Hand-over note: site tile cutter

I spent two days with a tool-hire chain and three of its tiling crews. They want a hand-operated tile cutter that scores the tile with a wheel and then breaks it along the score, with no power and no water. They would take 10,000 a year.

What they need:
- Ceramic and porcelain tiles from 6 to 15 mm thick, cut edge to edge on the standard 600 mm tile.
- The hardest tiles need 1,500 N to break. Crews break either at the end where the score finishes or at mid-length. Hand effort must not pass 350 N.
- Scoring is rougher than you'd think: allow for a 200 N forward shove.
- Side play at the wheel of 0.5 mm at most, with a way to take up wear.
- Repeat strips 30 to 120 mm wide, and angled cuts from 0 to 45 degrees. The setting must hold when a tile is nudged against it with 20 N.
- It must take the wheel they already stock: tungsten carbide, 22 mm outside, 10.5 mm bore, 2 mm thick.
- At least 20 mm for gloved fingers under the handle at its lowest.
- Stowed in the van rack, ready to use: 950 x 320 x 260 mm at most. One person carries it upstairs, so 8 kg at most.

It works on floors and benches in wet slurry and grit. Count on 100 cuts a day for three years.

Our works is an ordinary hand-tool maker: machining, presswork, welding and assembly in house. Regular suppliers cover castings, forgings, metal sections, plastic and rubber mouldings, springs, heat treatment, plating and paint, and there are catalogue parts for the rest.

---

## What 1,500 N does to the frame

The frame must contain the breaking force. Breaking force grows with the square of the thickness, so I put the 1,500 N on the 15 mm tile. There the breaking foot acts about 65 mm behind the lever's pivot and the hand about 315 mm behind it. The hand then gives 1,500 × 65 / 315 = 310 N, and the pivot is lifted with 1,500 − 310 = 1,190 N. That lift passes through carriage, rail and posts back to the base.

There are two cases: at mid-length, where rail and base bend most, and beside the stop, where one post takes nearly all the lift. Scoring loads are small, but the wheel must not wander.

## One rail or two

A rail above the cut lets the tile pass freely underneath. Its screws are 824 mm apart. With free ends, the mid-length moment is 1,190 × 824 / 4 = 245 Nm.

| Choice | Options at the brief's limits | Decision |
|---|---|---|
| Rail | Two 16 mm rods: 2.7 kg, 305 MPa, 10 mm bow. One waisted bar, 22 x 18 mm: 2.1 kg, 228 MPa, 7 mm bow | One bar: stiffer and lighter |
| Base | Folded 2 mm steel, about 250 mm developed: 3.2 kg, and it rusts at scratches. Aluminium section: 2.2 kg | Aluminium; the steel would bring the tool to 8.0 kg |
| Carriage guidance | Plastic liners wear in grit and need shimming. Sealed ball bearings can be set by eccentrics | Bearings |
| Breaking | A second lever adds a pivot and a handle. A flip-down foot shares the scoring lever | Flip-down foot |

The base also bends: 1,500 × 824 / 4 = 309 Nm on a section of about 63,000 mm⁴ gives some 75 MPa and 4 mm of sag. It stands 6.5 mm off the floor. Rail and base together can give 11 mm; on a 15 mm tile the foot has about 19 mm of travel left before the lever meets its stop. A 6 mm tile leaves only 10 mm, but needs far less force.

## Holding the carriage down

The rail has a groove in each side with 45 degree slopes. Eight bearings run on them: four under the top flange and four on the bottom one. The pivot lies 2.5 mm from the rear upper pair, which takes about 95% of the lift: 1,190 × 0.95 / (2 × cos 45°) = 800 N each. These two are 6 x 22 x 7 mm bearings on fixed seats, with a static rating of 1,370 N. The other six are 4 x 16 x 5 mm.

Four bearings sit on eccentric bolts with 0.35 mm of throw, locked by jam nuts. They take up wear, and none of them is in the pair that carries the break.

For the stairs, a knob in the carriage's roof presses an M6 stud on the rail's top. Carriage and lever weigh about 1 kg, so a jolt of 3 g pulls with 30 N. Clamped with 460 N, the stud holds 46 N even at a wet 0.1. A nylon patch on its thread keeps it from shaking loose while crews score.

## Wheel, foot and fingers on one lever

The lever's head passes round the rail and holds the wheel below it. The lever's angle takes up the tile's thickness. The foot swings on a 6 mm pin just above the wheel. Flipped up, it is held by two wave washers; flipped down, it reaches below the wheel, which then stays at least 7 mm off the tile. Its sole is a flat V, so the wings press 28 mm out from the score and still land on a 30 mm strip.

The rail stops the lever both ways, from −5 to 19 degrees. At the bottom, 27 mm remains between grip and rail. The rear rail screw is sunk flush, because an 8 mm head there would leave only 19 mm.

## Breaking over a ridge

The base carries a ridge 3 mm wide and 6 mm high. The rubber pads beside it are 5.5 mm thick, so the tile bends over the ridge before the pads bear.

## Stop, strips and angles

The fence takes the tile's thrust on a scale plate, notched so that the wheel can run off the tile. A ruler slides across the fence and carries a swinging arm; one knob locks each. A 20 N nudge at the arm's tip, 187 mm out, needs 20 × 187 / 27 = 139 N of friction at the knob's radius. With two faces at 0.15, that is 460 N of clamping, within reach of a hand-turned M6 knob.

For cuts wider than the guide reaches, the ruler knob comes out and the guide lifts off.

## Pieces at 10,000 a year

| Piece | Material | Process and what it asks |
|---|---|---|
| Base | aluminium 6063-T6 | extruded, sawn, drilled, anodised; one section throughout |
| Risers, posts, fence | aluminium A380 | die-cast, powder-coated; draft, cored backs, pegs cast on risers and fence; post seats milled |
| Carriage, lever, foot | aluminium A380 | die-cast, bores and seats machined; rail tunnel cored lengthwise |
| Rail | steel C45 | bright bar, grooves milled from the sides and a line across the top, chromed |
| Ruler, its leg, guide arm | stainless steel 430 | stamped; leg and arm cranked |
| Pads, grip | EPDM | press-moulded; the grip over a drawn core |
| End caps | ABS | injection-moulded; drafted walls |
| Stop sleeve, spacers | steel C10C | cold-headed, pierced, zinc-plated |
| Adjusters | steel 23MnB4 | headed, thread rolled, journal turned off centre |
| Wheel bush | steel 100Cr6 | turned, hardened, ground to 10.45 mm |

Bought: wheel, bearings, knobs, 10 mm shoulder screw, foot pin, wave washers, rivet and standard fasteners.

## Building it from the base up

1. Glue the pads to the base. Set risers, posts and fence on it, screw them through with nuts below, then fit the end caps.
2. Fit grip, wheel, bush and foot to the lever.
3. Fit the bearings to the carriage, bolt in the lever between its fitted shim rings and slide in the rail. Turn the eccentric bolts until the play is gone, and lock them. Screw the knob into the carriage's roof.
4. Lower this unit on the posts and screw down the rail, with the stop sleeve under the front screw.
5. Spot-weld the ruler to its leg, rivet on the arm and fit its knob. Lay the guide in the fence and screw in the ruler's knob.

## Check against the brief

The fold-out supports, the lever's renewable bush and the device against tipping that I ask for below aren't in the model yet, and they hold up its release.

| Target | Verdict |
|---|---|
| 600 mm tile, edge to edge | Met: about 620 mm behind the fence on 6 mm tile, more on thicker. The margin at the fence is thin: on 15 mm tile the wheel's centre passes the edge by about 2 mm |
| 6 to 15 mm thick | Met: 4 mm at the thin end; about 17 mm passes under the swinging foot |
| 1,500 N break | To be tested: I estimate 132 MPa in the posts at mid-length and 120 MPa in the lever; A380 yields at about 160. The post and its screws beside the stop have yet to be worked out |
| 350 N hand effort | Met: 310 N on 15 mm tile |
| 200 N shove | Met at the fence pegs: 200 / (2 × 19.6 mm²) = 5 MPa, and A380 yields in shear at about 160 / √3 = 92; impact on the carriage stop to be tested |
| 0.5 mm side play, adjustable | Adjustment met on the rail, but wear on the lever's bolt can't be taken up. Play not met at the limits of fit: 0.1 between the shim rings, 2 × 0.04 × 122 / 33.5 = 0.29 from tilt on the bolt, which is 122 mm from the wheel's edge, and 0.1 of float in the wheel's slot make 0.49 mm. Looser fits can pass 0.5: a bolt at the low end of f9, 0.049 mm under size, makes it 0.56. The lever must get a renewable bush, reamed closer to the bolt, and the play has to be measured |
| Strips 30 to 120 mm | Met: up to 143 mm; at 30 mm the raised foot clears the guide's knob |
| 0 to 45 degrees | Met: 0 to 60 |
| 20 N nudge | Met dry, with 460 N of clamping. Not shown wet: at 0.1 it takes 139 / (2 × 0.1) = 695 N, about 0.8 Nm on the knob; gloved hands and the grip of wet faces to be tested |
| Stocked wheel | Met: 0.05 mm play on its bush |
| 20 mm for fingers | Met: 27 mm |
| 950 x 320 x 260 mm | Met with the carriage pushed forward: 862 x 276 x 233 mm, guide fitted. The knob in its roof clamps it there, as it could otherwise run down the rail on the stairs. The supports must fold inside the limits |
| 8 kg | 7.0 kg as drawn; the supports, the bush and the device against tipping may together add 1.0 kg at most, and have yet to be weighed |
| Slurry, 100 cuts a day, three years | To be tested |

Trade-offs I accept, save where I ask for a change:
- The posts have little reserve at mid-length. A hand's 350 N gives 350 × 315 / 65 = 1,700 N, and walls of 4.8 mm would give way near 1,650 N. Theirs are 5.5 mm, which makes the section about 10% stronger and puts the limit near 1,800 N. Fatigue there needs a test before release, and thicker walls if a post yields or cracks.
- The rail is not hardened. Each rear upper bearing presses with about 720 MPa over 5.2 mm of track (0.418 √(800 × 210,000 / (5.2 × 11))), so the tracks may mark. If they do in the life test, they must be induction-hardened.
- Shim rings centre the lever in the carriage. They are chosen to leave 0.1 mm in all with the nut tight, and bear on faces milled parallel, as the cast ones are drafted. With wave washers, a hard sideways push could shift the lever by up to 0.7 mm each way, until a washer is flat. The lever can still tilt on its bolt, so the play at the wheel must be measured against the 0.5 mm.
- With the carriage fully back the hand is about 245 mm behind the feet, and a full-force break there tips the tool. Crews must break from the middle forwards, where the hand stays between the feet. A line across the rail's top, above the rear feet, shows them that limit; on the base, the tile could hide it. The instructions tell them to break only when the line, seen from straight above, shows behind the grip: the hand is then at least 50 mm inside the feet. Seen aslant from behind, the line shows too soon, as the raised grip is well above the rail. Tipping therefore stays open: the tool must get a device that prevents a break behind that limit.
- The base is 182 mm wide, so the halves of a large tile need a hand or a block under them. A hand there can be cut or pinched, so safe support is missed: each side must get a fold-out support that stands on the floor, low enough for the tile to break over the ridge while the base sags 4 mm. Its hinge and its folded place have to be worked out, and its height must be tried on thin and thick tiles.
- On tile thinner than 5 mm, the raised foot strikes the guide's knob when strips are narrower than about 26 mm.

design.py (build123d, millimetres) builds the pieces and their assembly, and ends with product, the parts list, where each made piece names the folder of its shop programs. Its other words: bodies: what moves as one, the first standing still; joins: how the copies of a body hold; joints: a tree, each at 0 in the pose drawn; after: joints that move first; holds_by: the pair that keeps a setting, or hand, or load; stops: copies that meet at the end of a range; couples: gears, screws, belts and cables; order: each copy with the way it comes from, and how far; show: about six seconds of the product at work; set: formed after fitting; comes_out: pulls right out; yearly: how many are made in a year; spec: the ratings, loads, sizes and flows of such a product. Part 1 of 2:

FILE: design.py
"""Manual monorail tile cutter, 600 mm. The rail runs along x, and the fence is at the front (+x)."""

from math import cos, degrees, radians, sin, sqrt, tan

from build123d import *


UP = (Align.CENTER, Align.CENTER, Align.MIN)
DOWN = (Align.CENTER, Align.CENTER, Align.MAX)
SIDES = (-1, 1)
DRAFT, CORE_DRAFT = 1.5, 3  # die castings, outside and in pockets
EDGE = 0.3
M6_CLEAR, M8_CLEAR = 6.6, 8.4
M6_SINK = 13.8  # countersink for ISO 10642
M6_WASHER, WIDE_WASHER, M8_WASHER, M6_SHIM = (6.4, 12, 1.6), (6.4, 18, 1.6), (8.4, 16, 1.6), (6, 12, 1)
M6_WAVE, WAVE_GAP = (6.4, 12, 0.5), 0.7  # DIN 137 wave washers, and the gap that they press in
PEG_D, PEG_H, PEG_HOLE, PEG_BOSS = 5, 2.5, 5.2, 7  # cast pegs set risers and fence true to the ridge
TICK_PITCH, TICK_W, TICK_DEEP = 5, 0.6, 0.2

# Base and pads
BASE_L, BASE_HALF, BASE_Z, DECK_Z = 812, 91, 6.5, 29
DECK_T, BASE_WALL, RIDGE_W, RIDGE_H = 3, 2.6, 3, 6
BASE_SIDE = [(85.5, DECK_Z), (89.5, 26), (89.5, 22.5), (86.5, 21), (86.5, 18), (BASE_HALF, 15.5), (BASE_HALF, BASE_Z)]
BASE_RIBS, RIB_FOOT, SIDE_FOOT = (-36, 0, 36), 11, 75
BASE_INSIDE = [(83.5, DECK_Z - DECK_T), (83.5, 16.5), (BASE_HALF - BASE_WALL, 14), (BASE_HALF - BASE_WALL, BASE_Z + BASE_WALL), (SIDE_FOOT, BASE_Z + BASE_WALL), (SIDE_FOOT, BASE_Z)]
PAD_X, PAD_L, PAD_W, PAD_Y = -26, 674, 72, 37.7
PAD_T = RIDGE_H - 0.5  # the tile bends over the ridge before the pads bear
GROOVE_PITCH, GROOVE_W, GROOVE_DEEP, GROOVE_ANGLE = 4, 1.6, 0.5, 40
TABLE_Z = DECK_Z + PAD_T

# End cap
CAP_HALF, CAP_L, CAP_WALL, CAP_PLAY, CAP_DRAFT = 95, 47, 3.6, 0.2, 0.8
CAP_RIBS, CAP_RIB_H, CAP_RIB_DEEP, CAP_LUG = 7, 4.5, 1.1, 6
CAP_TAB, CAP_TAB_T, CAP_TAB_DRAFT, CAP_SCREW, CAP_HOLE, CAP_PILOT = 15, 2.5, 0.55, (7, 82), 4.2, 2.8

# Rail: an I-section; the slopes of its flanges are the bearings' tracks
RAIL_REAR, RAIL_FRONT, RAIL_W, RAIL_H, RAIL_Z = -425, 437, 22, 18, 114
WAIST_HALF, WAIST_H, TRACK_ANGLE = 7, 7, 45
RAIL_SCREW_X, RAIL_SINK_D, RAIL_SINK = 412, 13.5, 5
RAIL_MARK = (-365, 3, 0.5)  # place, width and depth of a line above the rear feet; a tile is broken only when it shows behind the grip
SLEEVE_D, SLEEVE_BORE, SLEEVE_H = 13, 8.4, 8

# Riser and post; the post's origin is on its sole, under the gussets, with +x outward
RISER_X, RISER_L, RISER_W, RISER_H, RISER_NOTCH = 384, 38, 70, 16, (7, 9)
RISER_LIP, LIP_PLAY = 3, 0.1  # two lips hold the post's milled foot between them
RISER_WALL, BOSS_D, RISER_PEG_X = 3.5, 14, 13.5
POST_X, POST_Z, POST_DRAFT = 401, DECK_Z + RISER_H, 1
POST_H = RAIL_Z - POST_Z
POST_SCREW_X, POST_SCREW_Y, POST_SEAT_D, POST_SEAT_Z = 374, 21, 11.5, 6.3
POST_FOOT_L, POST_FOOT_W, POST_FOOT_T, POST_SLOT = 35, 65, 7, (12, 27)
SOLE_W, SOLE_H = 63, RISER_LIP + 0.5
POST_HALF, POST_SHOULDER, POST_REACH, POST_WALL, POST_ROOF = 15.5, 8, 23, 5.5, 8
POST_BOSS, POST_THREAD, POST_BOSS_X = 14, 13, RAIL_SCREW_X - POST_X  # a boss under the roof takes the rail screw's thread
GUSSET_H, GUSSET_T, POST_STOCK = 38, 3.5, 1.1
POST_BLEND, POST_ROOT = 12, 1.5  # the snap pulls on the walls' open edges: they blend into column and foot, and their roots are rounded
POST_SIDE = [(-34, 3), (-34, 6), (-24.5, 6.5, POST_BLEND), (-20, 19, 8), (-2, GUSSET_H, POST_BLEND), (-2, POST_H + 3), (POST_REACH, POST_H + 3), (POST_REACH, 19, 22), (0, 5), (0, 3)]

# Fence; its origin is on the deck, in the middle of the ruler's seat
FENCE_X, FENCE_W, FENCE_HALF, FENCE_SEAT, FENCE_LIP = 340.5, 184, 19.5, 12, 1.7
SCALE_Z, SCALE_T, NOTCH_W, NOTCH_R = RIDGE_H + 0.4, 4.1, 6, 9
SCALE_L, NOTCH_L = 36, 34  # long enough for the wheel to end its run in the notch at any lever angle
FENCE_SCREW_Y, FENCE_WALL = 51, 3.5
FENCE_PEGS = [(13.5, side * 78) for side in SIDES]
KNOB_Y = 68
FENCE_BOSSES = (-FENCE_SCREW_Y, FENCE_SCREW_Y, KNOB_Y)

# Ruler, leg and arm; the ruler's origin is under its middle line, on the ridge
RULER_W, RULER_T, RULER_NEAR, RULER_FAR, RULER_PLAY = 32, 2, -142, 134, 0.25
SLOT_W, SLOT_NEAR, SLOT_FAR = 6.4, -103, 122
RULER_TICKS = range(-20, 221, TICK_PITCH)  # from the arm's edge: the width of the cut, read at the fence's index
RULER_Z = DECK_Z + FENCE_SEAT
LEG_T, LEG_W, LEG_DROP = 3, 27, 7.5
LEG_CRANK = (37, LEG_DROP, 45)  # where it begins, rise and angle
LEG_END = [(35, -13, 4), (13, 10.5, 8), (-9, 10.5, 8), (-28, -23, 5), (-23, -32, 5), (33, -40, 6)]  # about the arm's pivot
ARM_X, ARM_Y, ARM_Z = 240.5, -102, RULER_Z + RULER_T + LEG_T - LEG_DROP
ARM_T, ARM_EDGE, ARM_R = 2, 13, 36.5
ARM_CRANK = (-43, -LEG_T, 15)  # the blade drops to just above the ridge, and meets the thinnest tile
ARM_BLADE = [(0, ARM_EDGE), (-185, ARM_EDGE), (-187, 6), (-135, -8), (-42, -8), (-30, -20)]
RIVET_D, RIVET_HOLE, RIVET_HEAD, RIVET_ROLL = 5, 5.1, 9, (7.5, 1)  # the arm's pivot, flush below and low above
ARC_R, ARC_KNOB, ARC_STOP, ARM_SWING = 27, 230, 329, 60
ARC_INDEX, ARC_TICK, ARC_TICK_L = 315, 15, 3

# Carriage; its origin is in the cross rib, on the rail's axis
CARRIAGE_X, CARRIAGE_REAR, CARRIAGE_FRONT, CARRIAGE_DRAFT = 70, 28, 66, 0.8
CARRIAGE_HALF, CARRIAGE_GAP, SIDE_TOP, PRONG_TOP = 31.5, 17.3, 12, 21.5
LEDGE_Z, LEDGE_FRONT, ROOF_Z, CROSS_RIB_T, CROSS_RIB_Z = 18, 25, 13.5, 6, 40
TIE_Z = 17  # a tie under the lever's nose keeps the bearings from spreading the sides
BUFFER_W, BUFFER_FRONT = 14, 38.5  # it meets the stop sleeve when the wheel has just left a 16 mm tile
CATCH_X, CATCH_FRONT, CATCH_HALF, CATCH_TOP, CATCH_STUD_L = 21, 29, 6.5, 23, 25  # a block on the roof for the knob that clamps the carriage to the rail
LUG_HALF, LUG_Z, LUG_REAR, BRACE_Y, BRACE_T, BRACE_Z = 25.3, 42.5, 31, 11, 4, 35
WALL_IN, WALL_OUT, LIP_END, TUNNEL_HALF = 12.3, 20, 2.5, 26.5  # the slanted walls, from the foot of a track
POCKET_X, POCKET = -10.5, (7.9, 22.4)  # the room for the rear bearings, along and across their axles
AXLE_BOSS, BOSS_DEEP, CORNER_CORE = (6.3, 15.7), 15, (20, 22, 2)  # their boss, cored out on both sides; the inner core's depth, end and tip radius
TRAVEL = (-344.6, RAIL_SCREW_X - SLEEVE_D / 2 - CARRIAGE_X - BUFFER_FRONT)

# Bearings: bore, outside, width and inner ring. A 1500 N snap puts 800 N on each rear high one, whose static rating is 1370 N
REAR_BEARING, BEARING = (6, 22, 7, 12), (4, 16, 5, 8.4)  # 636-2RS and 634-2RS
BEARING_Z, BEARING_PLAY = 0.5, 0.02  # up the track from its foot, and off it
REAR_HIGH, REAR_LOW, FRONT_HIGH, FRONT_LOW = STATIONS = (-20.5, 1), (1, -1), (34, 1), (55, -1)  # x, and 1 under the top flange or -1 on the bottom one
SPACER_L, SPACER_D, SPACER_NOSE, SPACER_BORE = 8, 10, 8, 4.1
SEATS, SEAT_D = {REAR_HIGH: BEARING_Z + REAR_BEARING[2] + M6_SHIM[2], REAR_LOW: 19.5, FRONT_HIGH: 20.5, FRONT_LOW: BEARING_Z + BEARING[2] + SPACER_L}, 13  # spot faces, along each axle
ADJUSTED = (REAR_LOW, FRONT_HIGH)
ADJUSTER_L, ADJUSTER_FLATS, ADJUSTER_HEAD, ADJUSTER_NECK = 21, 8, 3.5, 5.35  # M6; a ring spanner passes its head to the jam nut
THROW, JOURNAL_D, JOURNAL_L = 0.35, 3.96, 7  # its journal is eccentric, and slips into the bearing when plated; a quarter turn moves the bearing by the throw
AXLE_CLIP, PIN_CLIP = (3.2, 7, 0.6), (4, 9, 0.7)  # DIN 6799: groove, outside, thickness
CLIP_Z = BEARING[2] + 0.1

# Lever and grip; the lever's origin is its pivot
PIVOT_X, PIVOT_Z, PIVOT_D, PIVOT_BOSS, PIVOT_L = 52, 154, 10, 19, 50  # on an ISO 7379 shoulder screw 10 x 50
PIVOT_SHIM, PIVOT_FACE, PIVOT_PLAY = (10, 16, 1), 17.8, 0.05  # DIN 988 shim rings, the lugs' milled faces, and the play left on each side
PIVOT_HALF = PIVOT_FACE - PIVOT_SHIM[2] - PIVOT_PLAY
LEVER_UP, LEVER_DOWN = 19, -5  # lowered, it leaves 27 mm for the fingers between grip and rail
ARM_HALF, WEB_HALF, FLANGE, RECESS_END = 10.5, 2.5, 3.5, [(-48, 46, 4), (-44, 32, 8), (-50.5, 14, 3)]
HEAD_HALF, HEAD_RECESS, WINDOW_HALF, WINDOW_DRAFT = 20, 3.5, 12, 1
HEAD = [(-43, 32, 2), (-14.5, 20, 2), (-35, -34, 55), (-15, -71.5, 3), (-47, -61.5, 1.5), (-50, -58, 3), (-74, -50, 10)]
HEAD_POCKET = [(-41, 28, 2.5), (-20.5, 17, 3), (-39.5, -34.5, 50), (-24, -63.5, 3), (-68, -47, 6)]
HEAD_CORE = [(-40.5, 27, 1.5), (-21.5, 16.5, 1.5), (-23, 12.5, 1.5), (-46, 12.5, 1.5)]  # the pocket is deeper at its top
NOSE_POCKET = [(-3, 8.5, 1.5), (-24, 19), (-33, -8), (-8, -8, 1.5), (-10.5, 3, 8)]
ARCH_TOP = [(-158, 68, 200), (-102, 63.5, 230)]
NOSE = [(-43, 49, 12), (-37, 30, 3), (10, 6.5, 6), (10, -11.5, 4), (-32, -11.5, 3), (-54, 11.5, 3)]
ARCH_UNDER = [(-92, 24, 240), (-147, 35.5, 220)]
STOP_BAR_X, WINDOW_FRONT = -52, 14
WINDOW_ROOF = [(STOP_BAR_X, -12, 1.5), (-32, -11, 2), (-25, 8, 3), (-80, 10)]
WINDOW_R, FLOOR_GROOVE = 2, (3.2, 3)  # the corners of its floor; width and depth of a groove that cores the toe's root
EJECTOR_MARKS, EJECTOR_D = [(-174, 47), (-126, 48), (-76, 39)], 7
GRIP_AT, GRIP_ANGLE, TAIL_H, TAIL_L = (-279, 46.5), 6, 20, 115
GRIP_L, GRIP_W, GRIP_H, GRIP_R, GRIP_SQUEEZE = 129, 29, 32, 6, 0.8
COLLAR_L, COLLAR_RISE, BUTT_L, BUTT_RISE, VENT_D = 5, 2, 9, 3.5, 3
GUARD_X, GUARD_L, GUARD_W, GUARD_DROP = -8, 11, 14, 30.5
STUD_D, STUD_H, STUD_PITCH, STUD_ROWS, STUD_COUNT = 4, 0.7, 6.2, 4, 17

# Wheel and breaker foot; the foot's origin is its pin
PIN_AT, PIN_D, PIN_BOSS, PIN_HALF = (-44, -82), 6, 13, 7.8
WHEEL_AT, WHEEL_D, WHEEL_BORE, WHEEL_T = (-47, -101.5), 22, 10.5, 2  # standard wheel 22 x 10.5 x 2
BUSH_D, BUSH_BORE, BUSH_L, TOE_HALF, SAW_D, SAW_REACH = 10.45, 5.1, 2.1, 4.4, 63, 12
TOE = [(-50, -58), (-54, -84, 20), (-54, -108.5, 6.5), (-39.5, -108.5, 6.5), (-27, -63)]
HAUNCH_SIDE = [(-51, -54.5), (-42, -74), (-33, -74), (-33, -54.5)]  # two haunches under the head carry the snap from the toe to the cheeks
HAUNCH = [(18, -55), (18, -63, 2), (TOE_HALF + 0.6, -67, 4), (TOE_HALF - 0.6, -73)]
FOOT_DROP, FOOT_HALF, FOOT_DRAFT = PIVOT_Z + PIN_AT[1] - TABLE_Z, 44, 1
WING_REAR, WING_FRONT, WING_T, WING_RIB_T, WING_RIB = 9, 15.5, 7, 6, (34, 19)
CHEEK_IN, CHEEK_OUT, HEEL, HEEL_TOP, HEEL_BAR = PIN_HALF + WAVE_GAP, 14, 21.5, -8, 4.5
RIM_SLOT = 3.6  # the heel is slotted, so that it meets the toe and not the wheel's edge
RELIEF = (28, 0.6)  # the sole is a flat V: the wings press 28 mm out from the score, and still reach a 10 mm strip
FOOT_SIDE = [(-WING_REAR, -FOOT_DROP - 1), (WING_FRONT - 8, -FOOT_DROP - 1), (WING_FRONT, 4 - FOOT_DROP, 6), (WING_FRONT - 1, -8, 10), (7, 10.5, 9), (-9, 9.5, 9),
             (-10, HEEL_TOP + 0.5, 3), (-HEEL, HEEL_TOP, 1.5), (4 - HEEL, -16, 1.5), (-WING_REAR, -22, 4)]
FOOT_SWING = (-21.5, 92.5)  # flipped up for scoring and held there by two wave washers, it passes over the tile's edge and the guide's knob


def rounded(corners):
    """A polygon; a corner's third number is its radius."""
    points = [corner[:2] for corner in corners]
    clockwise = sum(a[0] * b[1] - a[1] * b[0] for a, b in zip(points, points[1:] + points[:1])) < 0
    with BuildSketch() as shape:
        Polygon(*(points[::-1] if clockwise else points), align=None)
        for x, y, *radius in corners:
            if any(radius):
                fillet(shape.vertices().sort_by_distance((x, y, 0))[0], radius[0])
    return shape.sketch


def mirrored(corners):
    """The corners of one half, and their mirror images."""
    return corners + [(-x, *rest) for x, *rest in reversed(corners)]


def prism(sketch, plane, amount, taper=0, both=False, edge=0):
    """A drafted extrusion from a plane; edge rounds the rim of its far end."""
    with BuildPart() as block:
        extrude(sketch, abs(amount), dir=(0, 0, 1), taper=taper)
        if edge:
            fillet(block.faces().sort_by(Axis.Z)[-1].edges(), edge)
        if both or amount < 0:
            mirror(about=Plane.XY, mode=Mode.ADD if both else Mode.REPLACE)
    return plane * block.part


def turned(section):
    with BuildPart() as ring:
        with BuildSketch(Plane.XZ):
            Polygon(*section, align=None)
        revolve()
    return ring.part


def polar(radius, angle):
    return radius * cos(radians(angle)), radius * sin(radians(angle))


def cranked(plan, thickness, crank):
    """Sheet with a double bend across x, bent at a radius of its thickness; at the origin its underside is z = 0."""
    start, rise, angle = crank
    way, radius, middle = start / abs(start), 1.5 * thickness, thickness / 2
    first = start + way * radius * tan(radians(angle / 2))
    second, reach = first + way * abs(rise) / tan(radians(angle)), plan.bounding_box().diagonal
    with BuildPart() as sheet:
        with BuildSketch(Plane.XZ):
            with BuildLine():
                FilletPolyline((-way * reach, middle), (first, middle), (second, rise + middle), (way * reach, rise + middle), radius=radius)
                offset(amount=middle)
            make_face()
        extrude(amount=reach, both=True)
        extrude(plan, reach, both=True, mode=Mode.INTERSECT)
    return sheet.part


def base_section():
    with BuildSketch() as section:
        Polygon(*mirrored(BASE_SIDE), align=None)
        Polygon(*mirrored(BASE_INSIDE), align=None, mode=Mode.SUBTRACT)
        with Locations([(y, BASE_Z) for y in BASE_RIBS]):
            Rectangle(RIDGE_W, DECK_Z - BASE_Z, align=(Align.CENTER, Align.MIN))
            Rectangle(RIB_FOOT, BASE_WALL, align=(Align.CENTER, Align.MIN))
        with Locations((0, DECK_Z)):
            Rectangle(RIDGE_W, RIDGE_H, align=(Align.CENTER, Align.MIN))
        fillet(section.vertices().filter_by(lambda v: abs(v.X) > RIDGE_W or abs(v.Y - DECK_Z) > 0.1), 0.6)
    return section.sketch


POST_SCREWS = [(end * POST_SCREW_X, side * POST_SCREW_Y) for end in SIDES for side in SIDES]
FENCE_SCREWS = [(FENCE_X, side * FENCE_SCREW_Y) for side in SIDES]
RISER_PEGS = [(RISER_PEG_X, side * POST_SCREW_Y) for side in SIDES]
PEG_HOLES = [(end * (RISER_X + x), y) for end in SIDES for x, y in RISER_PEGS] + [(FENCE_X + x, y) for x, y in FENCE_PEGS]
CAP_SCREWS = [(end * (BASE_L / 2 - CAP_SCREW[0]), side * CAP_SCREW[1]) for end in SIDES for side in SIDES]


def make_base():
    with BuildPart() as base:
        with BuildSketch(Plane.YZ):
            add(base_section())
        extrude(amount=BASE_L / 2, both=True)
        with Locations([(x, y, DECK_Z) for x, y in POST_SCREWS + FENCE_SCREWS]):
            Hole(M6_CLEAR / 2, 2 * DECK_T)
        with Locations([(x, y, DECK_Z) for x, y in PEG_HOLES]):
            Hole(PEG_HOLE / 2, 2 * DECK_T)
        with Locations([(x, y, BASE_Z) for x, y in CAP_SCREWS]):
            Hole(CAP_PILOT / 2, 2 * BASE_WALL)
    return base.part


def make_pad():
    """Fine slanted grooves grip the tile."""
    count = int((PAD_L * sin(radians(GROOVE_ANGLE)) + PAD_W) / GROOVE_PITCH / 2)
    teeth = [(k * GROOVE_PITCH + u, PAD_T - v) for k in range(-count, count + 1) for u, v in [(-GROOVE_W / 2, 0), (0, GROOVE_DEEP), (GROOVE_W / 2, 0)]]
    with BuildPart() as pad:
        with BuildSketch(Plane.YZ.rotated((0, 0, GROOVE_ANGLE))):
            Polygon((teeth[-1][0], 0), (teeth[0][0], 0), *teeth, align=None)
        extrude(amount=PAD_L / 2, both=True)
        Box(PAD_L, PAD_W, 3 * PAD_T, mode=Mode.INTERSECT)
    return pad.part


CAP_H, CAP_MOUTH = CAP_RIBS * CAP_RIB_H, CAP_WALL - CAP_L
CAP_LEAN, CAP_INSIDE = CAP_L * tan(radians(CAP_DRAFT)), BASE_HALF + CAP_PLAY
CAP_ROOM = [(0, -CAP_INSIDE), (0, CAP_INSIDE), (-CAP_L, CAP_INSIDE + CAP_LEAN), (-CAP_L, -CAP_INSIDE - CAP_LEAN)]

def cap_moulding():
    """Its origin is on the floor, under the base's end; the base lies toward -x."""
    plan = rounded([(-CAP_L, -CAP_HALF), (CAP_WALL, CAP_LEAN - CAP_HALF, 3), (CAP_WALL, CAP_HALF - CAP_LEAN, 3), (-CAP_L, CAP_HALF)])
    side_view = rounded([(CAP_MOUTH, 0), (CAP_WALL, CAP_LEAN), (CAP_WALL, CAP_H - CAP_LEAN), (CAP_MOUTH, CAP_H)])
    edge, leg, under = CAP_INSIDE + 1, CAP_INSIDE + 1 - CAP_TAB, BASE_Z - CAP_TAB_T
    tab = [(edge, under), (edge, BASE_Z), (leg - CAP_TAB_T, BASE_Z), (leg - CAP_TAB_T, CAP_LEAN), (leg, CAP_LEAN), (leg, under)]  # it carries the base and takes a screw
    with BuildPart() as rib:
        extrude(plan, CAP_RIB_H)
        chamfer(rib.edges().filter_by(Plane.XY), CAP_RIB_DEEP)
    with BuildPart() as cap:
        with Locations([(0, 0, k * CAP_RIB_H) for k in range(CAP_RIBS)]):
            add(rib.part)
        extrude(rounded(CAP_ROOM), CAP_H, mode=Mode.SUBTRACT)
        for side in SIDES:
            add(prism(rounded([(side * y, z) for y, z in tab]), Plane.YZ, -CAP_TAB, CAP_TAB_DRAFT))
            lug = rounded([(0, side * (CAP_INSIDE + 0.5)), (-CAP_LUG, side * (CAP_INSIDE + 0.5)), (0, side * (CAP_INSIDE - CAP_LUG))])
            add(prism(lug, Plane.XY.offset(DECK_Z + CAP_PLAY), CAP_RIB_H))
        add(prism(side_view, Plane.XZ, CAP_HALF + 1, both=True), mode=Mode.INTERSECT)
    return cap.part


def make_end_cap():
    with BuildPart() as cap:
        add(cap_moulding())
        with Locations([(-CAP_SCREW[0], side * CAP_SCREW[1], BASE_Z) for side in SIDES]):
            Hole(CAP_HOLE / 2, BASE_Z)
    return cap.part

def make_riser():
    screws = [(POST_SCREW_X - RISER_X, side * POST_SCREW_Y) for side in SIDES]
    with BuildSketch() as plan:
        RectangleRounded(RISER_L, RISER_W, 2)
    with BuildSketch() as hollow:
        Rectangle(RISER_L - 2 * RISER_WALL, RISER_W - 2 * RISER_WALL)
        with Locations([(x - RISER_WALL, y) for x, y in screws]):
            SlotCenterToCenter(2 * RISER_WALL, BOSS_D - 2, mode=Mode.SUBTRACT)
        with Locations([(x + RISER_WALL, y) for x, y in RISER_PEGS]):
            SlotCenterToCenter(2 * RISER_WALL, PEG_BOSS, mode=Mode.SUBTRACT)
        fillet(hollow.vertices().group_by(Axis.X)[0] + hollow.vertices().group_by(Axis.X)[-1], 1.5)
    with BuildPart() as riser:
        add(prism(plan.sketch, Plane.XY, RISER_H + RISER_LIP, DRAFT, edge=0.8))
        seat = rounded(mirrored([(SOLE_W / 2 + LIP_PLAY, RISER_H), (SOLE_W / 2 + LIP_PLAY + 0.1, RISER_H + RISER_LIP + 1)]))
        add(prism(seat, Plane.YZ, RISER_L, both=True), mode=Mode.SUBTRACT)
        add(prism(hollow.sketch, Plane.XY, RISER_H - RISER_WALL, CORE_DRAFT, edge=0.6), mode=Mode.SUBTRACT)
        wide, high = RISER_NOTCH
        add(prism(rounded(mirrored([(wide / 2, 0), (wide / 2 - 1, high, 2.5)])), Plane.YZ, RISER_L, both=True), mode=Mode.SUBTRACT)
        with Locations(screws):
            Cone(M6_CLEAR / 2 + 0.4, M6_CLEAR / 2, RISER_H, align=UP, mode=Mode.SUBTRACT)
        with Locations(RISER_PEGS):
            Cone(PEG_D / 2 - 0.1, PEG_D / 2, PEG_H, align=DOWN)
    return riser.part


def post_channel():
    """The hollow of the column, open toward the tile."""
    lean = (POST_FOOT_L + POST_BOSS_X + 5) * tan(radians(POST_DRAFT))
    boss = rounded(mirrored([(POST_BOSS / 2, POST_H - POST_THREAD, 1.5), (POST_BOSS / 2, POST_H)]))
    section = rounded(mirrored([(POST_HALF - POST_WALL, POST_FOOT_T, 1), (POST_HALF - POST_WALL, POST_H - POST_ROOF + lean, 2.5)]))
    back = POST_REACH - POST_WALL
    side_view = rounded([(-POST_FOOT_L, 0), (-POST_FOOT_L, POST_H), (back, POST_H), (back, 22, 18), (-POST_WALL, POST_FOOT_T + 1), (-POST_WALL, 0)])
    with BuildPart() as channel:
        add(prism(section, Plane.YZ.offset(-POST_FOOT_L), POST_FOOT_L + POST_REACH, POST_DRAFT))
        add(prism(side_view, Plane.XZ, POST_FOOT_W, both=True), mode=Mode.INTERSECT)
        add(prism(boss, Plane.YZ.offset(back), POST_BOSS_X - POST_BOSS / 2 - back, POST_DRAFT, edge=1), mode=Mode.SUBTRACT)
    return channel.part


def post_core_pin(longer=0):
    """It cores the hole that is drilled and tapped for the rail screw."""
    length, tip = POST_THREAD + POST_STOCK + longer, 2.7
    return Pos(POST_BOSS_X, 0, POST_H - POST_THREAD) * turned([(0, 0), (tip, 0), (tip + length * tan(radians(2)), length), (0, length)])


def post_casting():
    """The post as cast, with stock on its sole and on the rail's seat."""
    top, shoulder = POST_H + POST_STOCK, POST_H - POST_SHOULDER
    column = rounded(mirrored([(POST_HALF, 2), (POST_HALF, shoulder, 3), (RAIL_W / 2 - 0.5, top)]))
    foot = rounded(mirrored([(POST_FOOT_W / 2, -POST_STOCK), (POST_FOOT_W / 2, POST_FOOT_T, 1)]))
    roots = rounded(mirrored([(POST_HALF + 4, 3), (POST_HALF + 4, POST_FOOT_T), (POST_HALF, POST_FOOT_T, POST_ROOT), (POST_HALF, POST_FOOT_T + 4)]))
    gussets = rounded(mirrored([(POST_FOOT_W / 2 - 1, POST_FOOT_T - 1), (POST_HALF - 1, GUSSET_H + 1)]))
    with BuildPart() as post:
        add(prism(column, Plane.YZ, POST_FOOT_L, POST_DRAFT, both=True))
        add(prism(roots, Plane.YZ, -POST_FOOT_L, POST_DRAFT))
        add(prism(gussets, Plane.YZ, -GUSSET_T, DRAFT))
        add(prism(rounded(POST_SIDE), Plane.XZ, POST_FOOT_W, both=True), mode=Mode.INTERSECT)
        add(prism(foot, Plane.YZ, -POST_FOOT_L, POST_DRAFT))
        add([post_channel(), post_core_pin()], mode=Mode.SUBTRACT)
        wide, long = POST_SLOT
        slot = rounded([(-POST_FOOT_L, -wide / 2), (long - POST_FOOT_L, 1 - wide / 2, 4), (long - POST_FOOT_L, wide / 2 - 1, 4), (-POST_FOOT_L, wide / 2)])
        add(prism(slot, Plane.XY, POST_FOOT_T + 2, both=True), mode=Mode.SUBTRACT)
    return post.part


def make_post():
    with BuildPart() as post:
        add(post_casting())
        Box(4 * POST_FOOT_L, 2 * POST_FOOT_W, POST_H, align=UP, mode=Mode.INTERSECT)
        with Locations([(0, side * (SOLE_W + POST_FOOT_T) / 2) for side in SIDES]):
            Box(4 * POST_FOOT_L, POST_FOOT_T, SOLE_H, align=UP, mode=Mode.SUBTRACT)
        with Locations([(POST_SCREW_X - POST_X, side * POST_SCREW_Y, POST_SEAT_Z) for side in SIDES]):
            Cylinder(POST_SEAT_D / 2, POST_FOOT_T, align=UP, mode=Mode.SUBTRACT)
            Hole(M6_CLEAR / 2, POST_FOOT_T)
        with Locations((POST_BOSS_X, 0, POST_H)):
            Hole(8 / 2, POST_THREAD + 2)  # M8
    return post.part


def rail_section():
    flange = WAIST_H / 2 + (RAIL_W / 2 - WAIST_HALF) * tan(radians(TRACK_ANGLE))
    upper = [(WAIST_HALF, WAIST_H / 2), (RAIL_W / 2, flange), (RAIL_W / 2, RAIL_H / 2)]
    return mirrored([(y, RAIL_H / 2 - z) for y, z in reversed(upper)] + [(y, RAIL_H / 2 + z) for y, z in upper])


def make_rail():
    with BuildPart() as rail:
        with BuildSketch(Plane.YZ.offset(RAIL_REAR)):
            Polygon(*rail_section(), align=None)
        extrude(amount=RAIL_FRONT - RAIL_REAR)
        with Locations((-RAIL_SCREW_X, 0, RAIL_H)):
            CounterBoreHole(M8_CLEAR / 2, RAIL_SINK_D / 2, RAIL_SINK)
        mark_x, mark_w, mark_deep = RAIL_MARK
        with Locations((mark_x, 0, RAIL_H)):
            Box(mark_w, 2 * RAIL_W, 2 * mark_deep, mode=Mode.SUBTRACT)
        with Locations((RAIL_SCREW_X, 0, RAIL_H)):
            Hole(M8_CLEAR / 2)
    return rail.part


SLEEVE_SECTION = [(SLEEVE_BORE / 2, 0), (SLEEVE_D / 2 - EDGE, 0), (SLEEVE_D / 2, EDGE), (SLEEVE_D / 2, SLEEVE_H - EDGE), (SLEEVE_D / 2 - EDGE, SLEEVE_H), (SLEEVE_BORE / 2, SLEEVE_H)]


def make_stop_sleeve():
    return turned(SLEEVE_SECTION)


def fence_casting():
    face, seat = -FENCE_HALF - SCALE_L, RULER_W / 2 + RULER_PLAY
    with BuildSketch() as plan:
        Rectangle(2 * FENCE_HALF, FENCE_W)
        fillet(plan.vertices(), 1.5)
    with BuildSketch() as hollow:
        Rectangle(2 * (FENCE_HALF - FENCE_WALL), FENCE_W - 2 * FENCE_WALL)
        with Locations([(0, y) for y in FENCE_BOSSES]):
            Circle(BOSS_D / 2, mode=Mode.SUBTRACT)
            Rectangle(2 * FENCE_HALF, FENCE_WALL, mode=Mode.SUBTRACT)
        fillet(hollow.vertices(), 1)
    notch = [(NOTCH_W / 2, face + NOTCH_L, 2), (NOTCH_W / 2, face, NOTCH_R), (FENCE_W / 2, face, 1.5), (FENCE_W / 2, 2 - FENCE_HALF)]
    scale_plate = rounded([(x, y, *r) for y, x, *r in mirrored(notch)])
    parting = Plane.XY.offset(SCALE_Z)
    with BuildPart() as fence:
        add(prism(plan.sketch, parting, -SCALE_Z, DRAFT))
        add(prism(plan.sketch, parting, FENCE_SEAT + FENCE_LIP - SCALE_Z, DRAFT))
        add(prism(scale_plate, parting, SCALE_T, DRAFT))
        add(prism(rounded(mirrored([(seat, FENCE_SEAT), (seat + 0.2, FENCE_SEAT + 4)])), Plane.XZ, FENCE_W, both=True), mode=Mode.SUBTRACT)
        for pocket in hollow.faces():
            add(prism(pocket, Plane.XY, FENCE_SEAT - FENCE_WALL, CORE_DRAFT, edge=0.6), mode=Mode.SUBTRACT)
        add(prism(rounded(mirrored([(RIDGE_W / 2 + 1, 0), (RIDGE_W / 2 + 0.5, SCALE_Z)])), Plane.YZ, FENCE_HALF + 1, both=True), mode=Mode.SUBTRACT)
        with Locations([(0, y) for y in FENCE_BOSSES]):
            Cone(2.4, 1.9, FENCE_SEAT, align=UP, mode=Mode.SUBTRACT)  # cored, and drilled afterwards
        with Locations(FENCE_PEGS):
            Cone(PEG_BOSS / 2, PEG_BOSS / 2 + 0.5, FENCE_SEAT - FENCE_WALL, align=UP)
            Cone(PEG_D / 2 - 0.1, PEG_D / 2, PEG_H, align=DOWN)
        with Locations((-FENCE_HALF, 0, FENCE_SEAT + FENCE_LIP)):
            Box(FENCE_HALF, TICK_W, 2 * TICK_DEEP, align=DOWN, mode=Mode.SUBTRACT)  # the ruler's index, on the line of the cut
        with BuildSketch(Plane.XY.offset(SCALE_Z + SCALE_T)):
            for y in range(3 * TICK_PITCH, FENCE_W // 2, TICK_PITCH):
                with Locations((face, -y), (face, y)):
                    Rectangle(12 if y % 10 else 22, TICK_W)
            for y in range(TICK_PITCH, FENCE_W // 2, TICK_PITCH):
                with Locations((-FENCE_HALF - 3, -y), (-FENCE_HALF - 3, y)):
                    Rectangle(4, TICK_W)
        extrude(amount=-2 * TICK_DEEP, mode=Mode.SUBTRACT)
    return fence.part


def make_fence():
    with BuildPart() as fence:
        add(fence_casting())
        with Locations([(0, side * FENCE_SCREW_Y, FENCE_SEAT) for side in SIDES]):
            CounterSinkHole(M6_CLEAR / 2, M6_SINK / 2, counter_sink_angle=90)
        with Locations((0, KNOB_Y, FENCE_SEAT)):
            Hole(6 / 2)  # M6
    return fence.part


RULER_MARKS = [(2 - RULER_W / 2 + length / 2, ARM_Y + ARM_EDGE + width, length) for width in RULER_TICKS for length in [4 if width % 10 else 7]]


def ruler_blank():
    with BuildSketch() as blank:
        with Locations((0, (RULER_NEAR + RULER_FAR) / 2)):
            RectangleRounded(RULER_W, RULER_FAR - RULER_NEAR, 1.5)
        with Locations((0, (SLOT_NEAR + SLOT_FAR) / 2)):
            SlotCenterToCenter(SLOT_FAR - SLOT_NEAR, SLOT_W, rotation=90, mode=Mode.SUBTRACT)
    return blank.sketch


def make_ruler():
    with BuildPart() as ruler:
        extrude(ruler_blank(), RULER_T)
        with BuildSketch(Plane.XY.offset(RULER_T)):
            for x, y, length in RULER_MARKS:
                with Locations((x, y)):
                    Rectangle(length, TICK_W)
        extrude(amount=-TICK_DEEP, mode=Mode.SUBTRACT)
    return ruler.part


LEG_FRONT, LEG_NEAR = FENCE_X + RULER_W / 2 - ARM_X, RULER_NEAR - ARM_Y
LEG_STUD, LEG_TAP = polar(ARC_R, ARC_KNOB), polar(ARC_R, ARC_STOP)
LEG_INDEX = polar(ARM_R + ARC_TICK_L / 2, ARC_INDEX)


def leg_plan(front=LEG_FRONT):
    return rounded([*LEG_END, (front, LEG_NEAR, 1.5), (front, LEG_NEAR + LEG_W, 1.5)])


def make_ruler_leg():
    """Its origin is on its top face, at the arm's pivot. The crank lifts it over the fence."""
    with BuildPart() as leg:
        with Locations((0, 0, -LEG_T)):
            add(cranked(leg_plan(), LEG_T, LEG_CRANK))
            with Locations(Rot(X=180)):
                CounterSinkHole(RIVET_HOLE / 2, RIVET_HEAD / 2, counter_sink_angle=90)
        with Locations(LEG_STUD, LEG_TAP):
            Hole(6 / 2)  # the seat of an M6 clinch stud, and an M6 thread
        with Locations(Pos(LEG_INDEX) * Rot(Z=ARC_INDEX)):
            Box(ARC_TICK_L, TICK_W, TICK_DEEP, align=DOWN, mode=Mode.SUBTRACT)
    return leg.part


ARC_MARKS = [(polar(ARM_R - ARC_TICK_L, angle), angle) for angle in range(ARC_INDEX - ARM_SWING, ARC_INDEX + 1, ARC_TICK)]


def arm_blank(longer=0):
    slack = degrees((SLOT_W - 6) / 2 / ARC_R)  # the slot's ends meet the guide screw at 0 and the knob's stud at full swing
    start, end = ARC_KNOB - ARM_SWING + slack, ARC_STOP - slack
    with BuildSketch() as blank:
        Circle(ARM_R)
        split(bisect_by=Plane.XZ.offset(-ARM_EDGE))
        Polygon(*[(x - longer * (x < ARM_CRANK[0]), y) for x, y in ARM_BLADE], align=None)
        fillet(blank.vertices().filter_by(lambda v: abs(v.X) > ARC_R and (v.X < 0 or v.Y > 0)), 2)
        with BuildLine(mode=Mode.PRIVATE) as path:
            CenterArc((0, 0), ARC_R, start, end - start)
        SlotArc(path.edge(), SLOT_W, mode=Mode.SUBTRACT)
        Circle(RIVET_HOLE / 2, mode=Mode.SUBTRACT)
    return blank.sketch


def make_guide_arm():
    with BuildPart() as arm:
        add(cranked(arm_blank(), ARM_T, ARM_CRANK))
        with Locations([Pos(*at, ARM_T) * Rot(Z=angle) for at, angle in ARC_MARKS]):
            Box(ARC_TICK_L, TICK_W, TICK_DEEP, align=DOWN, mode=Mode.SUBTRACT)
    return arm.part


def off_track(along, across, way=1):
    """A point (y, z) in the carriage, from the foot of a track: up along its slope, and square off it."""
    out, up = polar(1, TRACK_ANGLE)
    return WAIST_HALF + along * out + across * up, way * (WAIST_H / 2 + along * up - across * out)


def axle(station, side):
    """A bearing's axle in the carriage: z points outward, parallel to its track, and is 0 at the track's foot."""
    x, way = station
    y, z = off_track(0, (REAR_BEARING if station == REAR_HIGH else BEARING)[1] / 2 + BEARING_PLAY, way)
    out, up = polar(1, TRACK_ANGLE)
    return Location(Plane((x, side * y, z), (1, 0, 0), (0, side * out, way * up)))


def seat(station, side):
    """The spot face of an axle's thread, looking out of the metal. An adjuster's thread lies beside its journal."""
    place = axle(station, side) * Pos(Z=SEATS[station])
    return place * Pos(X=-THROW) if station in ADJUSTED else place * Rot(X=180)


def wall_z(y, along):
    """The height at y of a slanted wall that is square to the high axles."""
    foot_y, foot_z = off_track(along, 0)
    return foot_z - (y - foot_y) / tan(radians(TRACK_ANGLE))


def carriage_tunnel():
    """The room for the rail and the six small bearings; it widens toward the front."""
    upper = [(TUNNEL_HALF, wall_z(TUNNEL_HALF, WALL_IN), 1), (CARRIAGE_GAP - 1, wall_z(CARRIAGE_GAP - 1, WALL_IN))]
    section = rounded(mirrored([(y, -z, *r) for y, z, *r in reversed(upper)] + upper))
    return prism(section, Plane.YZ.offset(POCKET_X), CARRIAGE_FRONT - POCKET_X + 1, -CARRIAGE_DRAFT)


def carriage_corners():
    """Two cores that come from the rear, and thin the corners under the ledges."""
    tip = off_track(CORNER_CORE[0], AXLE_BOSS[0])
    section = rounded([off_track(POCKET[0] - 2, AXLE_BOSS[0]), (*tip, CORNER_CORE[2]), (CARRIAGE_GAP - 2, tip[1])])
    with BuildPart() as cores:
        add(prism(section, Plane.YZ.offset(POCKET_X), CORNER_CORE[1] - POCKET_X, CARRIAGE_DRAFT))
        add(prism(section, Plane.YZ.offset(POCKET_X), -CARRIAGE_REAR, -CARRIAGE_DRAFT))
        mirror(about=Plane.XZ)
    return cores.part


def carriage_catch():
    """The block for the catch knob's thread, drafted toward the front."""
    lean = CATCH_FRONT * tan(radians(CARRIAGE_DRAFT))
    side_view = rounded([(0, LEDGE_Z - 2), (CATCH_FRONT, LEDGE_Z - 2), (CATCH_FRONT, CATCH_TOP - lean, 1.5), (0, CATCH_TOP)])
    plan = rounded([(0, -CATCH_HALF), (CATCH_FRONT, lean - CATCH_HALF, 1.5), (CATCH_FRONT, CATCH_HALF - lean, 1.5), (0, CATCH_HALF)])
    with BuildPart() as catch:
        add(prism(side_view, Plane.XZ, 2 * CATCH_HALF, both=True))
        add(prism(plan, Plane.XY, 2 * CATCH_TOP, both=True), mode=Mode.INTERSECT)
    return catch.part

def carriage_casting():
    prong = rounded([(CARRIAGE_HALF, -wall_z(CARRIAGE_HALF, WALL_OUT), 2), (CARRIAGE_HALF, SIDE_TOP, 2), (CARRIAGE_GAP, PRONG_TOP),
                     (CARRIAGE_GAP, -wall_z(CARRIAGE_GAP, WALL_IN)), (*off_track(WALL_OUT, LIP_END, -1), 1.2)])
    pocket = rounded(mirrored([off_track(-POCKET[0], POCKET[1]), (*off_track(*POCKET), 0.6), (*off_track(BOSS_DEEP, AXLE_BOSS[1]), 0.6), off_track(POCKET[0], AXLE_BOSS[1]), off_track(POCKET[0], LIP_END)]))
    buffer = rounded(mirrored([(BUFFER_W / 2, ROOF_Z, 1), (BUFFER_W / 2, LEDGE_Z, 1)]))
    ledge = rounded([(CARRIAGE_HALF, SIDE_TOP - 3), (CARRIAGE_HALF, LEDGE_Z, 2), (CARRIAGE_GAP, LEDGE_Z), (CARRIAGE_GAP, ROOF_Z + 1)])
    lug = rounded([(CARRIAGE_GAP, LEDGE_Z - 2), (LUG_HALF, LEDGE_Z - 2), (LUG_HALF, LUG_Z, 2), (CARRIAGE_GAP, LUG_Z, 2)])
    brace = rounded([(BRACE_Y - BRACE_T / 2, LEDGE_Z - 2), (BRACE_Y + BRACE_T / 2, LEDGE_Z - 2), (BRACE_Y + BRACE_T / 2, BRACE_Z, 1.2), (BRACE_Y - BRACE_T / 2, BRACE_Z, 1.2)])
    roof = rounded(mirrored([(CARRIAGE_GAP + 2, ROOF_Z), (CARRIAGE_GAP + 2, LEDGE_Z)]))
    tie = rounded(mirrored([(CARRIAGE_GAP + 2, ROOF_Z), (CARRIAGE_GAP + 2, TIE_Z)]))
    cross_rib = rounded(mirrored([(CARRIAGE_HALF, ROOF_Z), (CARRIAGE_HALF, CROSS_RIB_Z, 3)]))
    with BuildPart() as carriage:
        for section, reach in [(prong, CARRIAGE_FRONT), (prong, -CARRIAGE_REAR), (ledge, LEDGE_FRONT), (ledge, -CARRIAGE_REAR), (lug, -LUG_REAR), (brace, LEDGE_FRONT)]:
            add(prism(section, Plane.YZ, reach, CARRIAGE_DRAFT))
        mirror(about=Plane.XZ)
        for section, reach in [(roof, LEDGE_FRONT), (buffer, BUFFER_FRONT), (tie, 2 - CARRIAGE_REAR)]:
            add(prism(section, Plane.YZ, reach, CARRIAGE_DRAFT))
        add(prism(cross_rib, Plane.YZ, CROSS_RIB_T / 2, CARRIAGE_DRAFT, both=True))
        add(carriage_catch())
        add([carriage_tunnel(), carriage_corners()], mode=Mode.SUBTRACT)
        add(prism(pocket, Plane.YZ.offset(POCKET_X), -CARRIAGE_REAR, -CARRIAGE_DRAFT), mode=Mode.SUBTRACT)
    return carriage.part


AXLES = [(station, side) for station in STATIONS for side in SIDES]
THREADS = {REAR_HIGH: (6, 9.5), REAR_LOW: (6, 10), FRONT_HIGH: (6, 10), FRONT_LOW: (4, 8.5)}  # size and depth; only the first is blind
BLIND_DRILL = (5, 11)
CARRIAGE_PIVOT = (PIVOT_X - CARRIAGE_X, 0, PIVOT_Z - RAIL_Z - RAIL_H / 2)
PIVOT_SEAT = LUG_HALF - (CARRIAGE_X - PIVOT_X - M8_WASHER[1] / 2) * tan(radians(CARRIAGE_DRAFT))


def make_carriage():
    with BuildPart() as carriage:
        add(carriage_casting())
        slot = rounded([(-LUG_REAR - 1, -PIVOT_FACE), (-4, -PIVOT_FACE, 4), (-4, PIVOT_FACE, 4), (-LUG_REAR - 1, PIVOT_FACE)])  # mills the lugs' inner faces parallel
        add(prism(slot, Plane.XY.offset(CARRIAGE_PIVOT[2] - PIVOT_SHIM[1] / 2 - 1), LUG_Z), mode=Mode.SUBTRACT)
        with Locations((CATCH_X, 0, CATCH_TOP)):
            Hole(6 / 2, CATCH_TOP - ROOF_Z + 1)  # M6
        with Locations(Pos(CARRIAGE_PIVOT) * Rot(X=90)):
            Hole(PIVOT_D / 2)
        for station, side in AXLES:
            with Locations(seat(station, side)):
                Cylinder(SEAT_D / 2, 4, align=UP, mode=Mode.SUBTRACT)
                Cylinder(THREADS[station][0] / 2, THREADS[station][1], align=DOWN, mode=Mode.SUBTRACT)
                if station == REAR_HIGH:
                    Cylinder(BLIND_DRILL[0] / 2, BLIND_DRILL[1], align=DOWN, mode=Mode.SUBTRACT)
    return carriage.part


def make_adjuster():
    """Its origin is on the shoulder, in the thread's axis; the journal points down."""
    with BuildPart() as adjuster:
        Cylinder(6 / 2, ADJUSTER_L - 1, align=UP)  # M6
        Cylinder(ADJUSTER_NECK / 2, ADJUSTER_L, align=UP)
        with Locations((0, 0, ADJUSTER_L)):
            add(hexagon(ADJUSTER_FLATS, ADJUSTER_HEAD))
        with Locations((THROW, 0)):
            add(grooved_pin(JOURNAL_D, JOURNAL_L, CLIP_Z, AXLE_CLIP))
    return adjuster.part

def grooved_pin(d, length, groove_z, clip):
    """A pin that points down, with a groove for an E-clip."""
    rim, root, end = d / 2, clip[0] / 2, -groove_z - clip[2] - 0.05
    return turned([(0, 0), (0, -length), (rim - EDGE, -length), (rim, EDGE - length), (rim, end), (root, end), (root, -groove_z), (rim, -groove_z), (rim, 0)])


SPACER_SECTION = [(SPACER_BORE / 2, 0), (SPACER_NOSE / 2 - EDGE, 0), (SPACER_NOSE / 2, EDGE), (SPACER_NOSE / 2, SPACER_L / 4), (SPACER_D / 2, SPACER_L / 2),
                  (SPACER_D / 2, SPACER_L - EDGE), (SPACER_D / 2 - EDGE, SPACER_L), (SPACER_BORE / 2, SPACER_L)]


def make_spacer():
    """Its nose, at z = 0, bears on the inner ring only."""
    return turned(SPACER_SECTION)


GRIP_PLACE = Pos(GRIP_AT[0], 0, GRIP_AT[1]) * Rot(Y=GRIP_ANGLE)
SAW_AT = (WHEEL_AT[0], WHEEL_AT[1] + SAW_REACH - SAW_D / 2)


def on_tail(along, high, *radius):
    point = (GRIP_PLACE * Pos(along, 0, high)).position
    return point.X, point.Z, *radius


def lever_window(rear=-80):
    """The room for the rail. The toe's top corner meets the rail's underside when the lever is raised, and a bar lies on its top when it is lowered."""
    def rail_face(x, height, angle):
        return (RAIL_Z + height - PIVOT_Z + x * sin(radians(angle))) / cos(radians(angle))

    front, corner, lean = WINDOW_FRONT, TOE[0][0], tan(radians(WINDOW_DRAFT))
    floor, bar = rail_face(corner, 0, LEVER_UP), [(x, rail_face(x, RAIL_H, LEVER_DOWN), r) for x, r in [(front, 0), (STOP_BAR_X, 1.5)]]
    side_view = [*bar, *WINDOW_ROOF, (rear - 1, WINDOW_ROOF[-1][1]), (rear - 1, floor + (rear - corner) * lean), (front, floor + (front - corner) * lean)]
    wide, (groove_w, groove_deep) = WINDOW_HALF + (front - rear) * lean, FLOOR_GROOVE
    groove = rounded(mirrored([(groove_w / 2, floor - groove_deep, WINDOW_R), (TOE_HALF + 1, floor + 12)]))
    with BuildPart() as window:
        add(prism(rounded(side_view), Plane.XZ, 2 * HEAD_HALF, both=True))
        add(prism(rounded([(front, -WINDOW_HALF), (front, WINDOW_HALF), (rear, wide), (rear, -wide)]), Plane.XY, PIVOT_Z, both=True), mode=Mode.INTERSECT)
        fillet(window.faces().sort_by(Axis.Z)[0].edges().sort_by(SortBy.LENGTH)[-2:], WINDOW_R)
        add(prism(groove, Plane.YZ.offset(corner), front - corner, WINDOW_DRAFT))
        add(prism(groove, Plane.YZ.offset(corner), rear - corner, -WINDOW_DRAFT))
    return window.part


def lever_haunch():
    with BuildPart() as haunch:
        add(prism(rounded(HAUNCH_SIDE), Plane.XZ, HEAD_HALF, DRAFT))
        add(prism(rounded(mirrored(HAUNCH)), Plane.YZ, 2 * PIN_AT[0]), mode=Mode.INTERSECT)
    return haunch.part


def lever_casting():
    end_top = on_tail(-TAIL_L, TAIL_H / 2)
    top = [end_top, on_tail(48, TAIL_H / 2, 90), *ARCH_TOP]
    under = [*ARCH_UNDER, on_tail(61, -TAIL_H / 2, 100), (end_top[0], end_top[1] - TAIL_H / cos(radians(GRIP_ANGLE)))]
    arch = rounded(top + NOSE + under)
    recess = rounded([(end_top[0] + FLANGE, end_top[1] - FLANGE, 4), *[(x, z - FLANGE, r) for x, z, r in top[1:]], *RECESS_END,
                      *[(x, z + FLANGE, r) for x, z, r in under[:-1]], (end_top[0] + FLANGE, under[-1][1] + FLANGE, 4)])
    with BuildPart() as lever:
        add(prism(arch, Plane.XZ, ARM_HALF, DRAFT, edge=1.2))
        add(prism(recess, Plane.XZ.offset(ARM_HALF), WEB_HALF - ARM_HALF, CORE_DRAFT, edge=2), mode=Mode.SUBTRACT)
        add(prism(rounded(NOSE_POCKET), Plane.XZ.offset(ARM_HALF), WEB_HALF - ARM_HALF, CORE_DRAFT), mode=Mode.SUBTRACT)
        with Locations([Plane.XZ.offset(WEB_HALF) * Pos(at) for at in EJECTOR_MARKS]):
            Cylinder(EJECTOR_D / 2, 0.6, mode=Mode.SUBTRACT)
        add(prism(rounded(HEAD), Plane.XZ, HEAD_HALF, DRAFT, edge=1.2))
        add(lever_haunch())
        add(prism(rounded(HEAD_POCKET), Plane.XZ.offset(HEAD_HALF), -HEAD_RECESS, CORE_DRAFT, edge=2), mode=Mode.SUBTRACT)
        add(prism(rounded(HEAD_CORE), Plane.XZ.offset(HEAD_HALF), WEB_HALF - HEAD_HALF, CORE_DRAFT), mode=Mode.SUBTRACT)
        add(prism(rounded(TOE), Plane.XZ, TOE_HALF, DRAFT))
        for at, boss, half, bore in [((0, 0), PIVOT_BOSS, PIVOT_HALF, PIVOT_D), (PIN_AT, PIN_BOSS, PIN_HALF, PIN_D)]:
            lean = half * tan(radians(DRAFT))
            with Locations(Plane.XZ * Pos(at)):
                Cone(boss / 2, boss / 2 - lean, half, align=UP)
                Cone(bore / 2 - 0.4 - lean, bore / 2 - 0.4, half, align=UP, mode=Mode.SUBTRACT)  # cored, and reamed afterwards
        mirror(about=Plane.XZ)
        add(lever_window(), mode=Mode.SUBTRACT)
    return lever.part


def make_lever():
    with BuildPart() as lever:
        add(lever_casting())
        with Locations(Plane.XZ):
            Hole(PIVOT_D / 2)
            with Locations(PIN_AT):
                Hole(PIN_D / 2)
            with Locations(WHEEL_AT):
                Hole(BUSH_BORE / 2)
            with Locations(SAW_AT):
                Cylinder(SAW_D / 2, BUSH_L, mode=Mode.SUBTRACT)
    return lever.part


def grip_bore(beyond=0):
    with BuildPart() as bore:
        with BuildSketch(Plane.YZ.offset(beyond)):
            RectangleRounded(2 * ARM_HALF - GRIP_SQUEEZE, TAIL_H - GRIP_SQUEEZE, 1.2)
        extrude(amount=-TAIL_L - 4 - beyond)
        with BuildSketch(Plane.YZ):
            Circle(VENT_D / 2)
        extrude(amount=-GRIP_L)
    return bore.part


def make_grip():
    """Its origin is in its mouth; it reaches toward -x."""
    def ring(x, rise):
        return Plane.YZ.offset(x) * RectangleRounded(GRIP_W + 2 * rise, GRIP_H + 2 * rise, GRIP_R + rise, mode=Mode.PRIVATE)

    butt = BUTT_L - GRIP_L
    rings = [(0, COLLAR_RISE - 1), (-1, COLLAR_RISE), (1.5 - COLLAR_L, COLLAR_RISE), (-COLLAR_L, 0), (butt, 0), (butt - 3, BUTT_RISE), (butt - 5, BUTT_RISE), (butt - 7, BUTT_RISE - 2), (-GRIP_L, -5)]
    sections = [ring(*r) for r in rings]
    studs = [(-COLLAR_L - 6 - (k + row % 2 / 2) * STUD_PITCH, (row - (STUD_ROWS - 1) / 2) * STUD_PITCH * sqrt(3) / 2) for row in range(STUD_ROWS) for k in range(STUD_COUNT)]
    guard = [(GUARD_X - GUARD_L / 2 - 2, -GRIP_H / 4), (GUARD_X - GUARD_L / 2, -GUARD_DROP, 5), (GUARD_X + GUARD_L / 2, -GUARD_DROP, 5), (GUARD_X + GUARD_L / 2 + 2, -GRIP_H / 4)]
    with BuildPart() as grip:
        loft(sections, ruled=True)
        for side in SIDES:
            add(prism(rounded(guard), Plane.XZ, side * GUARD_W / 2, DRAFT, edge=3))
            with Locations([Pos(x, side * (GRIP_W / 2 - STUD_H), z) * Rot(X=-90 * side) for x, z in studs]):
                Cone(STUD_D / 2 + STUD_H, STUD_D / 2 - STUD_H, 2 * STUD_H, align=UP)
        add(grip_bore(), mode=Mode.SUBTRACT)
    return grip.part


def make_bush():
    with BuildPart() as bush:
        Cylinder(BUSH_D / 2, BUSH_L)
        Hole(BUSH_BORE / 2)
    return bush.part
